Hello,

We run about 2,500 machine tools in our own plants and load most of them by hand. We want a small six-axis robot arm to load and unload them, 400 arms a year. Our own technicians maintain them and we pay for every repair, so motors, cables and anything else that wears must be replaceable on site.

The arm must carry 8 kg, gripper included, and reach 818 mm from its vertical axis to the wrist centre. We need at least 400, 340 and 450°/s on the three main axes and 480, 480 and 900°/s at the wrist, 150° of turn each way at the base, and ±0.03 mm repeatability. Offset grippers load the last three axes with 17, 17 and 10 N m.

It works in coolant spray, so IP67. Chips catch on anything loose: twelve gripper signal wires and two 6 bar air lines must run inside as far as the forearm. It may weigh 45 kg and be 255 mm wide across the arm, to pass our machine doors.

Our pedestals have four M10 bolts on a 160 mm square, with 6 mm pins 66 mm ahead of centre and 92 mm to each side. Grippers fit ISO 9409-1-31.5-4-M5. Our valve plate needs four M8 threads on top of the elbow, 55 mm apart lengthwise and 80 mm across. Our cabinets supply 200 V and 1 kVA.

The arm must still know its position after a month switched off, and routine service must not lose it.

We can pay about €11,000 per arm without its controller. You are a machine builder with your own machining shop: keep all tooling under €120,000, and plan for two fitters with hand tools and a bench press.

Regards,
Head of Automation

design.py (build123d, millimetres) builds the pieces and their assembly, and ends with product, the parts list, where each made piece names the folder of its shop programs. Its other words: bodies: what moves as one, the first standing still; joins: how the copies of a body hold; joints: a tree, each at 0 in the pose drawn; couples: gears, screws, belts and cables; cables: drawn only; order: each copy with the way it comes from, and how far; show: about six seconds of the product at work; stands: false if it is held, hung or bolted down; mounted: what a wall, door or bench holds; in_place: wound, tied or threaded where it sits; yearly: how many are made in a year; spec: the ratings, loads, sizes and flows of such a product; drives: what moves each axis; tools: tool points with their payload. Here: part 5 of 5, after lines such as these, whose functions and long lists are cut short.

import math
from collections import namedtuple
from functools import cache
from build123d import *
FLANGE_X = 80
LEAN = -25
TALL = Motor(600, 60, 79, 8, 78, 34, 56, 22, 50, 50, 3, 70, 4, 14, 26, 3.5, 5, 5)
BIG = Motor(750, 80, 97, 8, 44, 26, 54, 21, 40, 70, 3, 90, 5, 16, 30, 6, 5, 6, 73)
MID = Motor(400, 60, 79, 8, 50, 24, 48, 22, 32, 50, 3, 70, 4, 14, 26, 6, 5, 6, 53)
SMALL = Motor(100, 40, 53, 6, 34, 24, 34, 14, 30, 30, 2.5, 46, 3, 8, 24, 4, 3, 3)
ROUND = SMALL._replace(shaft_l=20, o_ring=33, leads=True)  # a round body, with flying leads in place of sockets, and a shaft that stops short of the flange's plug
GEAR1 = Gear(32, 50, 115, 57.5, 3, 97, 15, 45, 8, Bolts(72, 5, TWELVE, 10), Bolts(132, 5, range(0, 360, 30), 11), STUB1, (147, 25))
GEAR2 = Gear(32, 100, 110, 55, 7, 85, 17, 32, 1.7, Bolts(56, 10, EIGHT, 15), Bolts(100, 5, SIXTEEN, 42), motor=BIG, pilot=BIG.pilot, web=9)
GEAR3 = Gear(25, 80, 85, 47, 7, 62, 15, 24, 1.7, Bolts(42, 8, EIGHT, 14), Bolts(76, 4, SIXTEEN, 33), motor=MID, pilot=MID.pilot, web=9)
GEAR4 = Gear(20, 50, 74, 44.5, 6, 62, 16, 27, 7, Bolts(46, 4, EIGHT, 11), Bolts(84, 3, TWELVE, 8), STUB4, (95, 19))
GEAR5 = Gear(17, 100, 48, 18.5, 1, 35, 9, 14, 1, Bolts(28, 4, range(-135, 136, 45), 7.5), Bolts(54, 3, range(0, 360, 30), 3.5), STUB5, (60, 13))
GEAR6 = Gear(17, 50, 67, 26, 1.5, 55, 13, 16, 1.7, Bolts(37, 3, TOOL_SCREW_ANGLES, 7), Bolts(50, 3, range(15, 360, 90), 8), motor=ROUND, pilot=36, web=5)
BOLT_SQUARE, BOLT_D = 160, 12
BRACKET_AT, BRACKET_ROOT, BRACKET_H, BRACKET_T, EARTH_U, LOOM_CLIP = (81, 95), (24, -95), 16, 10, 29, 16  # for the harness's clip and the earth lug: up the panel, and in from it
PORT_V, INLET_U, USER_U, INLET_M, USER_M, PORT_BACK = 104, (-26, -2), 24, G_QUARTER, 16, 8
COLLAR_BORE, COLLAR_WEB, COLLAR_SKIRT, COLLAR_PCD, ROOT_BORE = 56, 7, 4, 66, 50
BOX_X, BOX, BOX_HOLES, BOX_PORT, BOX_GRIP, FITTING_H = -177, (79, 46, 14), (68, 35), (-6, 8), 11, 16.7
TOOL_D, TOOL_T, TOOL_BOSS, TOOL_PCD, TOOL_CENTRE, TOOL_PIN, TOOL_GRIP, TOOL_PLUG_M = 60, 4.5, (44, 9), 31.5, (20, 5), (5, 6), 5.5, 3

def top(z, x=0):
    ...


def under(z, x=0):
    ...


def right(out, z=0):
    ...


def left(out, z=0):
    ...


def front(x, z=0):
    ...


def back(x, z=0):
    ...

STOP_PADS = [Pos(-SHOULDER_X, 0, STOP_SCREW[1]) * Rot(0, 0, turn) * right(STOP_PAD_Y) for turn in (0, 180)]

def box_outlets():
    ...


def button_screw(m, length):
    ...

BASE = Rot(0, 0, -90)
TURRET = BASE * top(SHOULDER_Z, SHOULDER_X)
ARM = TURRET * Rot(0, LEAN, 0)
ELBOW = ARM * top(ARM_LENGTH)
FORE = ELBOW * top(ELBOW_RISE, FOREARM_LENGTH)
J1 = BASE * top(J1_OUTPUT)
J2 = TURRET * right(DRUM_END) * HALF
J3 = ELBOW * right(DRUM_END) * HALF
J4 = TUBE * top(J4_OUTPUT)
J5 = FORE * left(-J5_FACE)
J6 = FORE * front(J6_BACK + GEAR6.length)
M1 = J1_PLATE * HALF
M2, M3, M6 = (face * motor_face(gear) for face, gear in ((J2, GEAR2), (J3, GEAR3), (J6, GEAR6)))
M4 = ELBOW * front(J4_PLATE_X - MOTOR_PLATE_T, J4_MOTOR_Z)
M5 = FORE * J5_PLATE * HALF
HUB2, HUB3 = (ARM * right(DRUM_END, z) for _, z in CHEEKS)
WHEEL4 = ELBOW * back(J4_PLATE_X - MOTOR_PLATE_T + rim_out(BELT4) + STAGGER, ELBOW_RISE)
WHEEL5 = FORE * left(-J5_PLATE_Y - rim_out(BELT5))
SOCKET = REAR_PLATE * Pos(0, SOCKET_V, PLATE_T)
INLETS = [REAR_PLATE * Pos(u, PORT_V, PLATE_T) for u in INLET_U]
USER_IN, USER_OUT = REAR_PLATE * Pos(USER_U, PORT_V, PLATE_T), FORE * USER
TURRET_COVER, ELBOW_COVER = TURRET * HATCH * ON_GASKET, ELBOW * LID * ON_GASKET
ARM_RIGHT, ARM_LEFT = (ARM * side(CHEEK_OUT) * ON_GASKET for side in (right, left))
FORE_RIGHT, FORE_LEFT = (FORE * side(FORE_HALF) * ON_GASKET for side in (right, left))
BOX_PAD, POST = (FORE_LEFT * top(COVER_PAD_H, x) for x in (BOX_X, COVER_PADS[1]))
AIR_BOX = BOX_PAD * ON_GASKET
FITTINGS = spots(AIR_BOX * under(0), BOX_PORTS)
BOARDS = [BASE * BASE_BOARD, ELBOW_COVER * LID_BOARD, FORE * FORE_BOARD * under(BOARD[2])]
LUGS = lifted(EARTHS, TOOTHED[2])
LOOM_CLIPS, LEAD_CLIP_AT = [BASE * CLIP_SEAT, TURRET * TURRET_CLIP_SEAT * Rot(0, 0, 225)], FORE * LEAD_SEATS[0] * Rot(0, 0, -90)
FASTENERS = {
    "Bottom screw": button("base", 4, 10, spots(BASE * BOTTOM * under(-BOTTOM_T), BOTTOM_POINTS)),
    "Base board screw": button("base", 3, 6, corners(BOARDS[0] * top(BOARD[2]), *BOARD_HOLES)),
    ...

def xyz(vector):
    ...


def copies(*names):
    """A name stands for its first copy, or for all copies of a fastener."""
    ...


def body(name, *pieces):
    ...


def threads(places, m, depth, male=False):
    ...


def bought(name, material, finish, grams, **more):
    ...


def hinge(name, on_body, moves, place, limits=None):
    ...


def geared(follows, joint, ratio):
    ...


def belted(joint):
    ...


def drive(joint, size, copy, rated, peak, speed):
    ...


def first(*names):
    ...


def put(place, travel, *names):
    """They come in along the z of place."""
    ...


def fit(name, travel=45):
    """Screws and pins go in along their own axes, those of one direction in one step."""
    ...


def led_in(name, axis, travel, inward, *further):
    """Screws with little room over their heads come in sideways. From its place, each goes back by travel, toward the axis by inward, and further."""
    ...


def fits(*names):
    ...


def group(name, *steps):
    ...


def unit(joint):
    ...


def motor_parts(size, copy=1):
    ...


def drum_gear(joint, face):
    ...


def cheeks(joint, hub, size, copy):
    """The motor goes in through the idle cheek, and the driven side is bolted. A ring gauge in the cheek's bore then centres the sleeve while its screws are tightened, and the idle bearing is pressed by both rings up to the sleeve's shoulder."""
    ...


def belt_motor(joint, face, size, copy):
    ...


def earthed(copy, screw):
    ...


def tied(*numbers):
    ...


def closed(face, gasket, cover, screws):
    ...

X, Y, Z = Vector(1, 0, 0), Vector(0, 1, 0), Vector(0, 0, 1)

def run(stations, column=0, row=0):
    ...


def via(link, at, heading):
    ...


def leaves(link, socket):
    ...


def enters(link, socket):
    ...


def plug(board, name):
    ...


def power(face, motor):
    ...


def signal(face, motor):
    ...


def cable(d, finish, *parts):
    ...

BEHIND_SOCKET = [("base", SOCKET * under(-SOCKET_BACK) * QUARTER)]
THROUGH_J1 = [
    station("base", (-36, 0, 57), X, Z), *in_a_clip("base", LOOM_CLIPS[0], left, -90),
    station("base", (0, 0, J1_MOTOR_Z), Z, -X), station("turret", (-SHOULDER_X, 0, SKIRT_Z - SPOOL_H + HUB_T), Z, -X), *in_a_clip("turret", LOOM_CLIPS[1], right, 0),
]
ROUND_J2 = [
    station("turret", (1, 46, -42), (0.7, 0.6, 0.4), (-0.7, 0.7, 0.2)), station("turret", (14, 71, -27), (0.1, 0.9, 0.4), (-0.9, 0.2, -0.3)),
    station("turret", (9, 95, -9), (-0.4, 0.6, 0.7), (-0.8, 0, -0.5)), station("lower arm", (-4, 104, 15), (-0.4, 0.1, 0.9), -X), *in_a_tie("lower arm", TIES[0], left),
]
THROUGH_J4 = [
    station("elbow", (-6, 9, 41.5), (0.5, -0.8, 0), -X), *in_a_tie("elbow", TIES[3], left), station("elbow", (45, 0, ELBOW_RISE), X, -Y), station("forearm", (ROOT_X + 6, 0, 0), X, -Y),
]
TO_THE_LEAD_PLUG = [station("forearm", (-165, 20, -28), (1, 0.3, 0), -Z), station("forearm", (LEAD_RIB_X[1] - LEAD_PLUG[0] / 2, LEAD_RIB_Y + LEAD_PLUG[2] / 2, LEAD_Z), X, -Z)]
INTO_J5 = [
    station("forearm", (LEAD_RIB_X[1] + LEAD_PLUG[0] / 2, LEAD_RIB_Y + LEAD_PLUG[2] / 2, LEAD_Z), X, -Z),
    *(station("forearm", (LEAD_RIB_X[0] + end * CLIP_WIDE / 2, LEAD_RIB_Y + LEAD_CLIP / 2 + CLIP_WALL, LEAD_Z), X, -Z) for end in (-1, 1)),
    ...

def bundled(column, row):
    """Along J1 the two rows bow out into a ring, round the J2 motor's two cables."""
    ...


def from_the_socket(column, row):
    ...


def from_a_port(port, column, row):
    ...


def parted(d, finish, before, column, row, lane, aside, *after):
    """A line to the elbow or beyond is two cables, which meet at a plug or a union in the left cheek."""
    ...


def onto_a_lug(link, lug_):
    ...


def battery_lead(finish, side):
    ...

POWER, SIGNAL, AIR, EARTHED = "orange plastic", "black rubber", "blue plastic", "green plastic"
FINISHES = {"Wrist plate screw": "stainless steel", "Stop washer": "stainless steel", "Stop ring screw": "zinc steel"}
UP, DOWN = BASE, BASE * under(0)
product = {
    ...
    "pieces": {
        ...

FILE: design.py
        "Air fitting": bought("push-in pneumatic fitting M5, 4 mm tube, straight, 10 bar", "brass", "nickel", 7.6, threads=threads([top(0)], 5, 4, True)),
        **{name: {"bought": kind.standard, **({"finish": "stainless steel"} if kind.make is button_screw else {})} for name, kind in FASTENERS.items()},
        **{name: {"bought": FASTENERS[name].standard, "finish": finish} for name, finish in FINISHES.items()},
    },
    "bodies": {
        "base": body("base", "Base"),
        "J1 rotor": body("J1 rotor", "Tall rotor", "J1 pulley"),
        "J1 input": body("J1 input", "J1 wave generator", "J1 wheel"),
        "turret": body(
            "turret", "Turret", "Turret gasket", "Turret cover", "Stop plate", "J1 flexspline", "J1 spool", "J1 liner", "Loom clip-2", "Large stator", "Large brake", "Large encoder",
            "J2 circular spline", "J2 drive seal", "J2 sleeve", "J2 sleeve O-ring", "J2 liner", "J2 inner ring",
        ),
        "J2 rotor": body("J2 rotor", "Large rotor", "J2 wave generator", "Large washer-1"),
        "lower arm": body(
            "lower arm", "Lower arm", "Arm gasket", "Right arm cover", "Left arm cover", "Cable strap", "Cable pad", "Cable tie-1", "Cable tie-2", "Arm plug", "Air union", "Earth lug-2", "Toothed washer-2", "Output pin",
            *(f"{joint} {part}" for joint in ("J2", "J3") for part in ("flexspline", "hub", "idle seal", "outer ring")),
        ),
        "elbow": body(
            "elbow", "Elbow housing", "Elbow gasket", "Elbow cover", "Roof plug", "Encoder board-2", "Battery", "Medium stator", "Medium brake", "Medium encoder", "J3 circular spline", "J3 drive seal",
            "J3 sleeve", "J3 sleeve O-ring", "J3 liner", "J3 inner ring", "Cable tie-3", "Cable tie-4", "Small stator-1", "Small brake-1", "Small encoder-1", "J4 motor plate", "J4 belt",
            "J4 circular spline", "J4 ring", "J4 seal",
        ),
        "J3 rotor": body("J3 rotor", "Medium rotor", "J3 wave generator", "Large washer-2"),
        "J4 rotor": body("J4 rotor", "Small rotor-1", "J4 pulley"),
        "J4 input": body("J4 input", "J4 wave generator", "J4 wheel"),
        "forearm": body(
            "forearm", "Forearm", "Forearm gasket", "Right forearm cover", "Left forearm cover", "J4 flexspline", "J4 liner", "J4 collar",
            "Encoder board-3", "User connector-2", "Air box", "Air fitting", "Cable post", "Small stator-2", "Small brake-2", "Small encoder-2", "J5 motor plate",
            "J5 belt", "J5 circular spline", "J5 sleeve", "J5 inner ring", "Lead clip", "Lead plug", "Root grommet", "Box gasket",
        ),
        "J5 rotor": body("J5 rotor", "Small rotor-2", "J5 pulley"),
        "J5 input": body("J5 input", "J5 wave generator", "J5 wheel"),
        "wrist": body(
            "wrist", "Wrist body", "Wrist plate", "Wrist O-ring", "J5 flexspline", "J5 liner", "J5 grommet", "J5 outer ring", "J5 drive seal", "J5 idle seal",
            "Round stator", "Round brake", "Round encoder", "J6 circular spline", "J6 seal",
        ),
        "J6 rotor": body("J6 rotor", "Round rotor", "J6 wave generator", "Small washer"),
        "flange": body("flange", "Tool flange", "J6 flexspline"),
    },
    "joins": [
        *([pin, seat, "press"] for pin, seat in zip(
            copies("Deck pin", "Deck dowel", "Spool dowel", "Output pin", "Hub dowel", "Neck dowel", "Collar dowel", "J5 dowel", "Wrist dowel"),
            copies("Base", "Nut ring", "Turret", "J2 hub", "J3 hub", "Lower arm", "Lower arm", "Elbow housing", "Forearm", "Wrist body", "Wrist body", "Wrist body"),
        )),
        *([*copies(ring_, seat), "press"] for ring_, seat in (
            ("J1 seal", "Stop ring"), ("J2 drive seal", "Turret"), ("J2 idle seal", "Lower arm"), ("J2 outer ring", "Lower arm"), ("J2 inner ring", "J2 sleeve"),
            ("J3 drive seal", "Elbow housing"), ("J3 idle seal", "Lower arm"), ("J3 outer ring", "Lower arm"), ("J3 inner ring", "J3 sleeve"),
            ("J4 seal", "J4 ring"), ("J5 drive seal", "Wrist body"), ("J5 idle seal", "Wrist body"), ("J5 outer ring", "Wrist body"), ("J6 seal", "J6 circular spline"),
            ("J5 liner", "Wrist body"), ("Root grommet", "Forearm"), ("J5 grommet", "J5 liner"),
        )),
        *([*copies(f"{joint} liner", f"{joint} sleeve"), "snap"] for joint in ("J2", "J3")),
        *([pad_, strap_, "glue"] for pad_, strap_ in zip(copies("Cable pad"), copies("Cable strap"))),  # self-adhesive
        *([f"Cable tie-{k + 1}", seat, "tie"] for k, seat in enumerate(copies("Cable strap", "Elbow housing", "Elbow housing"))),
    ],
    "joints": [
        hinge("J1", "base", "turret", J1, [-170, 170]),
        hinge("J2", "turret", "lower arm", TURRET * left(0), [-65 - LEAN, 145 - LEAN]),
        hinge("J3", "lower arm", "elbow", ELBOW * right(0), [-70, 190]),
        hinge("J4", "elbow", "forearm", J4, [-190, 190]),
        hinge("J5", "forearm", "wrist", FORE * left(0), [-135, 135]),
        hinge("J6", "wrist", "flange", J6, [-360, 360]),
        hinge("J1 input", "base", "J1 input", J1),
        hinge("J1 rotor", "base", "J1 rotor", M1),
        hinge("J2 rotor", "turret", "J2 rotor", M2),
        hinge("J3 rotor", "elbow", "J3 rotor", M3),
        hinge("J4 input", "elbow", "J4 input", J4),
        hinge("J4 rotor", "elbow", "J4 rotor", M4),
        hinge("J5 input", "forearm", "J5 input", WHEEL5),
        hinge("J5 rotor", "forearm", "J5 rotor", M5 * under(0)),
        hinge("J6 rotor", "wrist", "J6 rotor", M6),
    ],
    "couples": [
        geared("J1 input", "J1", -GEAR1.ratio),
        belted("J1"),
        geared("J2 rotor", "J2", GEAR2.ratio),
        geared("J3 rotor", "J3", GEAR3.ratio),
        geared("J4 input", "J4", -GEAR4.ratio),
        belted("J4"),
        geared("J5 input", "J5", -GEAR5.ratio),
        belted("J5"),
        geared("J6 rotor", "J6", -GEAR6.ratio),
    ],
    # Top speeds turn the greased J1 and J4 inputs at 3800 and 4600 rpm, of 4800 and 6500 allowed; J2, J3, J5 and J6 run in oil, at 6400, 6900, 9200 and 8300 of 7000, 7500, 10000 and 10000
    # J5 holds 8 kg at the flange with 6.8 of its unit's rated 16 N m; 17 N m, the wrist's allowed moment, is under the 27 that the unit may carry on average
    # The hollow units' rollers are allowed 580 N m of tilt at J1 and 187 at J4, against 520 and 140 at the peaks of J2 and J3
    # With J1 and J2 both at their peaks the tilt at J1 reaches 740 N m for an instant, a third of the rollers' static rating of 2100
    "drives": [
        drive("J1", "Tall", 1, 89, 268, 455),
        drive("J2", "Large", 1, 178, 433, 385),
        drive("J3", "Medium", 1, 76, 178, 520),
        drive("J4", "Small", 1, 17, 52, 550),
        drive("J5", "Small", 2, 17, 33, 550),
        drive("J6", "Round", 1, 10, 23, 1000),
    ],
    "tools": [{"on": "Tool flange-1", "at": xyz((FORE * front(FLANGE_X)).position), "payload_kg": 8}],
    # Rails, all from the controller (1 kVA) through its fuses and the robot connector, 16 A a contact:
    #   200 V three-phase from six servo amplifiers: J1 and J2 up to 5 A rated and 15 A peak on 0.75 mm2, J3 2.8 and 8.5 A on 0.5 mm2, J4 to J6 1.1 and 3.3 A on 0.3 mm2
    #   Earth: a core in each motor's cable earths the link that carries the motor; base, connector plate and lower arm have leads of their own, on toothed washers and bare seats, and a toothed washer bonds the panel
    #   24 V from six brake outputs, 0.3 to 0.4 A each, on a pair in each motor's cable; the stop button, on the controller, cuts both rails, and the brakes' springs close; a lockable switch beside it does the same for a battery change
    #   5 V, 0.6 A, with one RS-485 pair: the signal cable, through the boards in base, elbow and forearm, to two encoders at each board
    #   3.6 V, 0.3 mA, from the fused battery in the elbow cover, through that board's diode and along the same cable: it keeps the encoders' turn counts
    "cables": [
        cable(5, POWER, run(BEHIND_SOCKET, -3, 3), via("base", (-30, -14, 50), X), enters("base", power(M1, TALL))),  # J1 motor and brake
        cable(5, POWER, run(BEHIND_SOCKET, -0.5, 1.7), run(THROUGH_J1, 0.33), via("turret", (-30, 33, -56), (-0.6, 0.7, 0.5)), via("turret", (-54, 39, -45), (-0.7, -0.2, 0.7)), via("turret", (-58, 38, -20), (0.5, 0.2, 0.9)), enters("turret", power(M2, BIG))),  # J2
        *parted(4.5, POWER, from_the_socket(2, 0.5), 2, 0.5, 5, -0.5, via("elbow", (-39, 13, 38), (-0.9, -0.2, -0.4)), via("elbow", (-56, 29, 9), (0.3, 0.6, -0.7)), enters("elbow", power(M3, MID))),  # J3
        *parted(4, POWER, from_the_socket(2, -0.5), 2, -0.5, 5, 0.5, via("elbow", (-28, 13, 42), (-0.8, -0.6, -0.1)), via("elbow", (-54, 15, 45), (-0.7, 0.6, 0.4)), via("elbow", (-49, 42, 65), (0.8, 0.3, 0.6)), enters("elbow", power(M4, SMALL))),  # J4
        *parted(4, POWER, from_the_socket(-1, 0.5), -1, 0.5, 0, 0.5, run(THROUGH_J4, -1, 0.5), enters("forearm", power(M5, SMALL))),  # J5
        *parted(4, POWER, from_the_socket(-1, -0.5), -1, -0.5, 0, -0.5, run(THROUGH_J4, -1, -0.5), run(TO_THE_LEAD_PLUG, 0.4)),  # J6
        cable(3.5, POWER, run(INTO_J5, 0.35), enters("wrist", power(M6, ROUND))),  # the J6 motor's own lead
        cable(4, SIGNAL, run(BEHIND_SOCKET, -3.5, -3), enters("base", plug(0, "in"))),  # signal cable
        *parted(4, SIGNAL, leaves("base", plug(0, "out")) + bundled(0, -0.5)[1:], 0, -0.5, 1, 0, via("elbow", (-33, 1, 36), (-0.6, -0.6, -0.5)), enters("elbow", plug(1, "in"))),
        cable(4, SIGNAL, leaves("elbow", plug(1, "out")), via("elbow", (-44, 9, 24), (0.5, -0.5, 0.7)), via("elbow", (-18, -2, 42), (1, 0, 0.2)), run(THROUGH_J4[1:], 0, -0.5), via("forearm", (-236, 4, 12), (1, 0, 0.6)), enters("forearm", plug(2, "in"))),
        cable(3, SIGNAL, leaves("base", plug(0, "first")), enters("base", signal(M1, TALL))),  # J1 encoder
        cable(3, SIGNAL, leaves("base", plug(0, "second")), run(THROUGH_J1[1:], -0.56), via("turret", (-40, 29, -39), (-0.8, 0.1, 0.7)), via("turret", (-58, 36, -8), (0.1, 0.3, 1)), enters("turret", signal(M2, BIG))),  # J2
        cable(3, SIGNAL, leaves("elbow", plug(1, "first")), enters("elbow", signal(M3, MID))),  # J3
        cable(3, SIGNAL, leaves("elbow", plug(1, "second")), via("elbow", (-43, 27, 29), (0.3, 0.6, 0.8)), via("elbow", (-30, 37, 56), (0.5, -0.3, 0.8)), enters("elbow", signal(M4, SMALL))),  # J4
        cable(3, SIGNAL, leaves("forearm", plug(2, "first")), enters("forearm", signal(M5, SMALL))),  # J5
        cable(3, SIGNAL, leaves("forearm", plug(2, "second")), run(TO_THE_LEAD_PLUG, -0.4)),  # J6
        cable(3, SIGNAL, run(INTO_J5, -0.35), enters("wrist", signal(M6, ROUND))),  # the J6 encoder's own lead
        battery_lead("red plastic", 1),
        battery_lead("black plastic", -1),
        cable(3, EARTHED, run(BEHIND_SOCKET, -2, 4.5), via("base", (-22, -EARTH_U, 55), X), onto_a_lug("base", LUGS[0])),
        cable(2.5, EARTHED, run(BEHIND_SOCKET, 3.5, -2), via("base", (-70, 7, 85), (0.4, 0.8, 0.4)), via("base", (-82, 27, 96), (-1, -0.1, 0.2)), onto_a_lug("base", LUGS[2])),
        cable(2.5, EARTHED, from_the_socket(-2, 0), run(ROUND_J2, -2), onto_a_lug("lower arm", LUGS[1])),
        *parted(4, "grey plastic", from_a_port(USER_IN, 0, 0.5), 0, 0.5, 2, 0, run(THROUGH_J4, 0, 0.5), via("forearm", (-175, 0, 22), (1, 0, 0.15)), enters("forearm", USER_OUT * under(-PORT_BACK))),  # the user's 12 cores
        *(
            tube_ for inlet_, fitting_, row, lane in zip(INLETS, FITTINGS, (-0.5, 0.5), (4, 3))
            for tube_ in parted(4, AIR, from_a_port(inlet_, 1, row), 1, row, lane, 0, run(THROUGH_J4, 1, row), enters("forearm", fitting_ * top(FITTING_H)))
        ),
    ],
    # The loom parts in the left cheek: one length is fed from there to the base and one to the forearm, with their plugs staggered; the slit grommets, clips and ties go round them afterwards
    "order": [
        group("J6 motor", first(*motor_parts("Round")), *fit("J6 motor O-ring")),
        group(
            "J6 drive", first("Wrist plate"), *fits("J6 inner O-ring", "J6 outer O-ring"), put(J6, 40, *unit("J6")), *fits("J6 reducer screw", "J6 oil plug"),
            put(M6 * under(0), 40, "@J6 motor"), *fit("J6 motor screw", 80), put(J6, 20, "Small washer"), *fit("J6 shaft screw"),
            put(J6, 15, "J6 seal"), *fit("Flange O-ring"), put(J6, 15, "Tool flange"), *fits("Flange screw", "Flange plug"), put(M6 * under(0), 80, "Wrist O-ring"),
        ),
        belt_motor("J5", M5, "Small", 2),
        group("J5 gear", first(*unit("J5")), *fit("J5 oil plug")),
        group("air box", first("Air box"), put(FITTINGS[0], 15, "Air fitting"), *fit("Air outlet plug")),
        group("wrist", first("Wrist body"), put(M5, 15, "J5 dowel"), put(M5, 15, "J5 drive seal"), *fits("Wrist plug", "Wrist dowel")),
        group(
            "forearm", first("Forearm"), put(J6, 90, "@wrist"), put(M5, 30, "@J5 gear"), *fit("J5 reducer screw"), *fit("J5 output screw", 80),
            put(J5, 30, "J5 liner"), put(J5, 30, "J5 inner ring", "J5 outer ring"), put(J5, 30, "J5 idle seal"), put(J5, 30, "J5 sleeve"), *fit("J5 sleeve screw"),
            put(J6, 80, "@J6 drive"), *fit("Wrist plate screw"), put(J5, 30, "J5 grommet"), put(J5, 20, "Lead clip", "Lead plug"), *fits("Lead clip screw", "Lead plug screw"),
            put(M5, 20, "J5 wheel"), *fit("J5 wheel screw"), put(USER_OUT, 20, "User connector-2"), *fits("Forearm plug", "Forearm top screw", "Collar dowel"),
        ),
        belt_motor("J4", M4, "Small", 1),
        group("J4 gear", first(*unit("J4")), put(WHEEL4, 30, "J4 wheel"), *fit("J4 wheel screw")),
        group("J4 ring", first("J4 ring"), *fits("Neck O-ring", "Ring plug")),
        group(
            "elbow", first("Elbow housing"), *fit("Neck dowel"), put(J4, 20, "@J4 ring"), put(J4, 80, "@J4 gear"), *fit("J4 reducer screw"), put(J4, 15, "J4 seal"),
            put(J4, 20, "J4 collar"), *fit("J4 output screw", 80), put(J4, 140, "J4 liner"), *fit("Liner screw", 80), *fit("Collar O-ring"),
            put(J4, 20, "@forearm"), *led_in("Collar screw", J4, 28, COLLAR_PCD / 2, Plane(J4).z_dir * 22, Plane(J5).z_dir * 80), put(M5, 100, "@J5 motor"), *fit("J5 plate screw"), {"put": ["J5 belt-1"], "in_place": "wound"},
            put(WHEEL4, 130, "@J4 motor"), *fit("J4 plate screw", 110), {"put": ["J4 belt-1"], "in_place": "wound"},
            *drum_gear("J3", J3), *fit("Neck plug"), put(ELBOW, 20, "Roof plug"),
        ),
        group("shoulder", first("Turret"), *drum_gear("J2", J2), *fits("Spool dowel", "Spool O-ring")),
        group("nut ring", first("Nut ring"), put(DOWN, 15, "Deck dowel"), *fits("Deck O-ring", "Nut ring O-ring")),
        group(
            "J1 drive", first(*unit("J1")), put(DOWN, 30, "J1 wheel"), *fit("J1 wheel screw"),
            put(UP, 30, "@nut ring"), put(UP, 20, "Stop ring"), *fits("Stop ring washer", "Stop ring screw"), put(UP, 20, "J1 seal"),
            put(UP, 30, "J1 spool"), *fit("J1 output screw"), put(UP, 120, "J1 liner"), *fit("J1 liner screw"), put(UP, 30, "@shoulder"), *led_in("Spool screw", J1, 17, -30),
        ),
        belt_motor("J1", M1, "Tall", 1),
        group("bottom", first("Bottom plate"), put(UP, 15, "Standoff"), put(UP, 15, "Encoder board-1"), *fit("Base board screw")),
        group(
            "connectors", first("Connector plate"), put(SOCKET, 20, "Robot connector"), *fit("Connector screw"), put(SOCKET, 20, "Air inlet", "User connector-1"),
            *earthed(3, "Plate earth screw"),
        ),
        group("lid", first("Elbow cover"), put(BOARDS[1], 20, "Encoder board-2", "Battery"), *fits("Elbow board screw", "Battery screw")),
        first("Base"), *earthed(1, "Earth screw"), put(SOCKET, 20, "Zero mark"), *fit("Mark screw"),
        put(UP, 50, "Deck pin"), *fit("Grease O-ring"), put(UP, 120, "@J1 drive"), *fit("Deck screw", 55),
        put(DOWN, 180, "@J1 motor"), *fit("J1 plate screw", 25), {"put": ["J1 belt-1"], "in_place": "wound"},
        put(ARM, 180, "Lower arm"), *cheeks("J2", HUB2, "Large", 1),
        put(ARM, 130, "@elbow"), *cheeks("J3", HUB3, "Medium", 2),
        put(LOOM_CLIPS[0], 30, "Loom clip-1"), put(LOOM_CLIPS[1], 20, "Loom clip-2"), *fits("Base clip screw", "Turret clip screw"), put(J4, 20, "Root grommet"), *tied(3, 4),
        put(M5, 30, "Encoder board-3"), *fit("Forearm board screw"),
        put(ARM_LEFT, 20, "Cable strap"), *fit("Strap screw"), put(ARM_LEFT, 20, "Cable pad"), *tied(1, 2),
        put(ARM_LEFT, 30, "Arm plug", "Air union"), *fit("Arm plug screw"), *earthed(2, "Arm earth screw"),
        put(DOWN, 15, "Bottom gasket"), put(DOWN, 30, "@bottom"), *fit("Bottom screw"),
        *closed(SOCKET, "Panel gasket", "Panel", "Panel screw"), put(SOCKET, 10, "Toothed washer-4"), *fit("Panel earth screw"),
        *closed(SOCKET, "Plate gasket", "@connectors", "Plate screw"),
        put(BASE * front(0), 90, "Band-1"), put(BASE * back(0), 90, "Band-2"), *fits("Band screw", "Base plug"),
        *(put(TURRET * pad, 15, copy) for pad, copy in zip(STOP_PADS, copies("Stop plate"))), *fits("Stop washer", "Stop screw"),
        *closed(TURRET_COVER, "Turret gasket", "Turret cover", "Turret cover screw"),
        *closed(ARM_RIGHT, "Arm gasket-1", "Right arm cover", "Right arm cover screw"),
        *closed(ARM_LEFT, "Arm gasket-2", "Left arm cover", "Left arm cover screw"),
        *closed(ELBOW_COVER, "Elbow gasket", "@lid", "Elbow cover screw"),
        *closed(FORE_RIGHT, "Forearm gasket-1", "Right forearm cover", "Right forearm cover screw"),
        *closed(FORE_LEFT, "Forearm gasket-2", "Left forearm cover", "Left forearm cover screw"),
        put(AIR_BOX, 15, "Box gasket"), put(AIR_BOX, 30, "@air box"), put(POST, 15, "Cable post"), *fits("Air box screw", "Post screw"),
    ],
    "show": [
        {"move": {"J1": 85, "J2": 50, "J3": -5, "J5": 60, "J6": 90}, "seconds": 1.3},
        {"move": {"J2": 72, "J3": -3, "J5": 40}, "seconds": 0.7},
        {"move": {"J2": 40, "J3": 0, "J5": 75}, "seconds": 0.6},
        {"move": {"J1": -95, "J2": 30, "J3": 25, "J4": 100, "J5": -60, "J6": -120}, "seconds": 1.5},
        {"move": {"J2": 68, "J3": -8, "J4": 180, "J5": -39, "J6": -270}, "seconds": 1},
        {"move": {"J1": 0, "J2": 0, "J3": 0, "J4": 0, "J5": 0, "J6": 0}, "seconds": 1.4},
    ],
    "stands": False,
    "mounted": ["Base-1"],
    "spec": {
        "grams": 39000,
        "size": [230, None, None],
        "volts": 200,
        "watts": 1000,
        "ip": 67,
        "flows": [
            {"of": "air", "bar": 6, "in": xyz((fitting_ * top(FITTING_H - 2)).position), "out": xyz((AIR_BOX * outlet * top(-7)).position), "bore": 2.5}
            for fitting_, outlet in zip(FITTINGS[::-1], box_outlets())
        ],
        "mates": [["Base-1", f"holes {BOLT_SQUARE}"], ["Tool flange-1", f"PCD {TOOL_PCD}"]],
        "loads": [{"on": "Tool flange-1", "newtons": 80, "way": [0, 0, -1]}, *({"joint": joint, "newton_metres": moment} for joint, moment in (("J4", 17), ("J5", 17), ("J6", 10)))],
    },
}
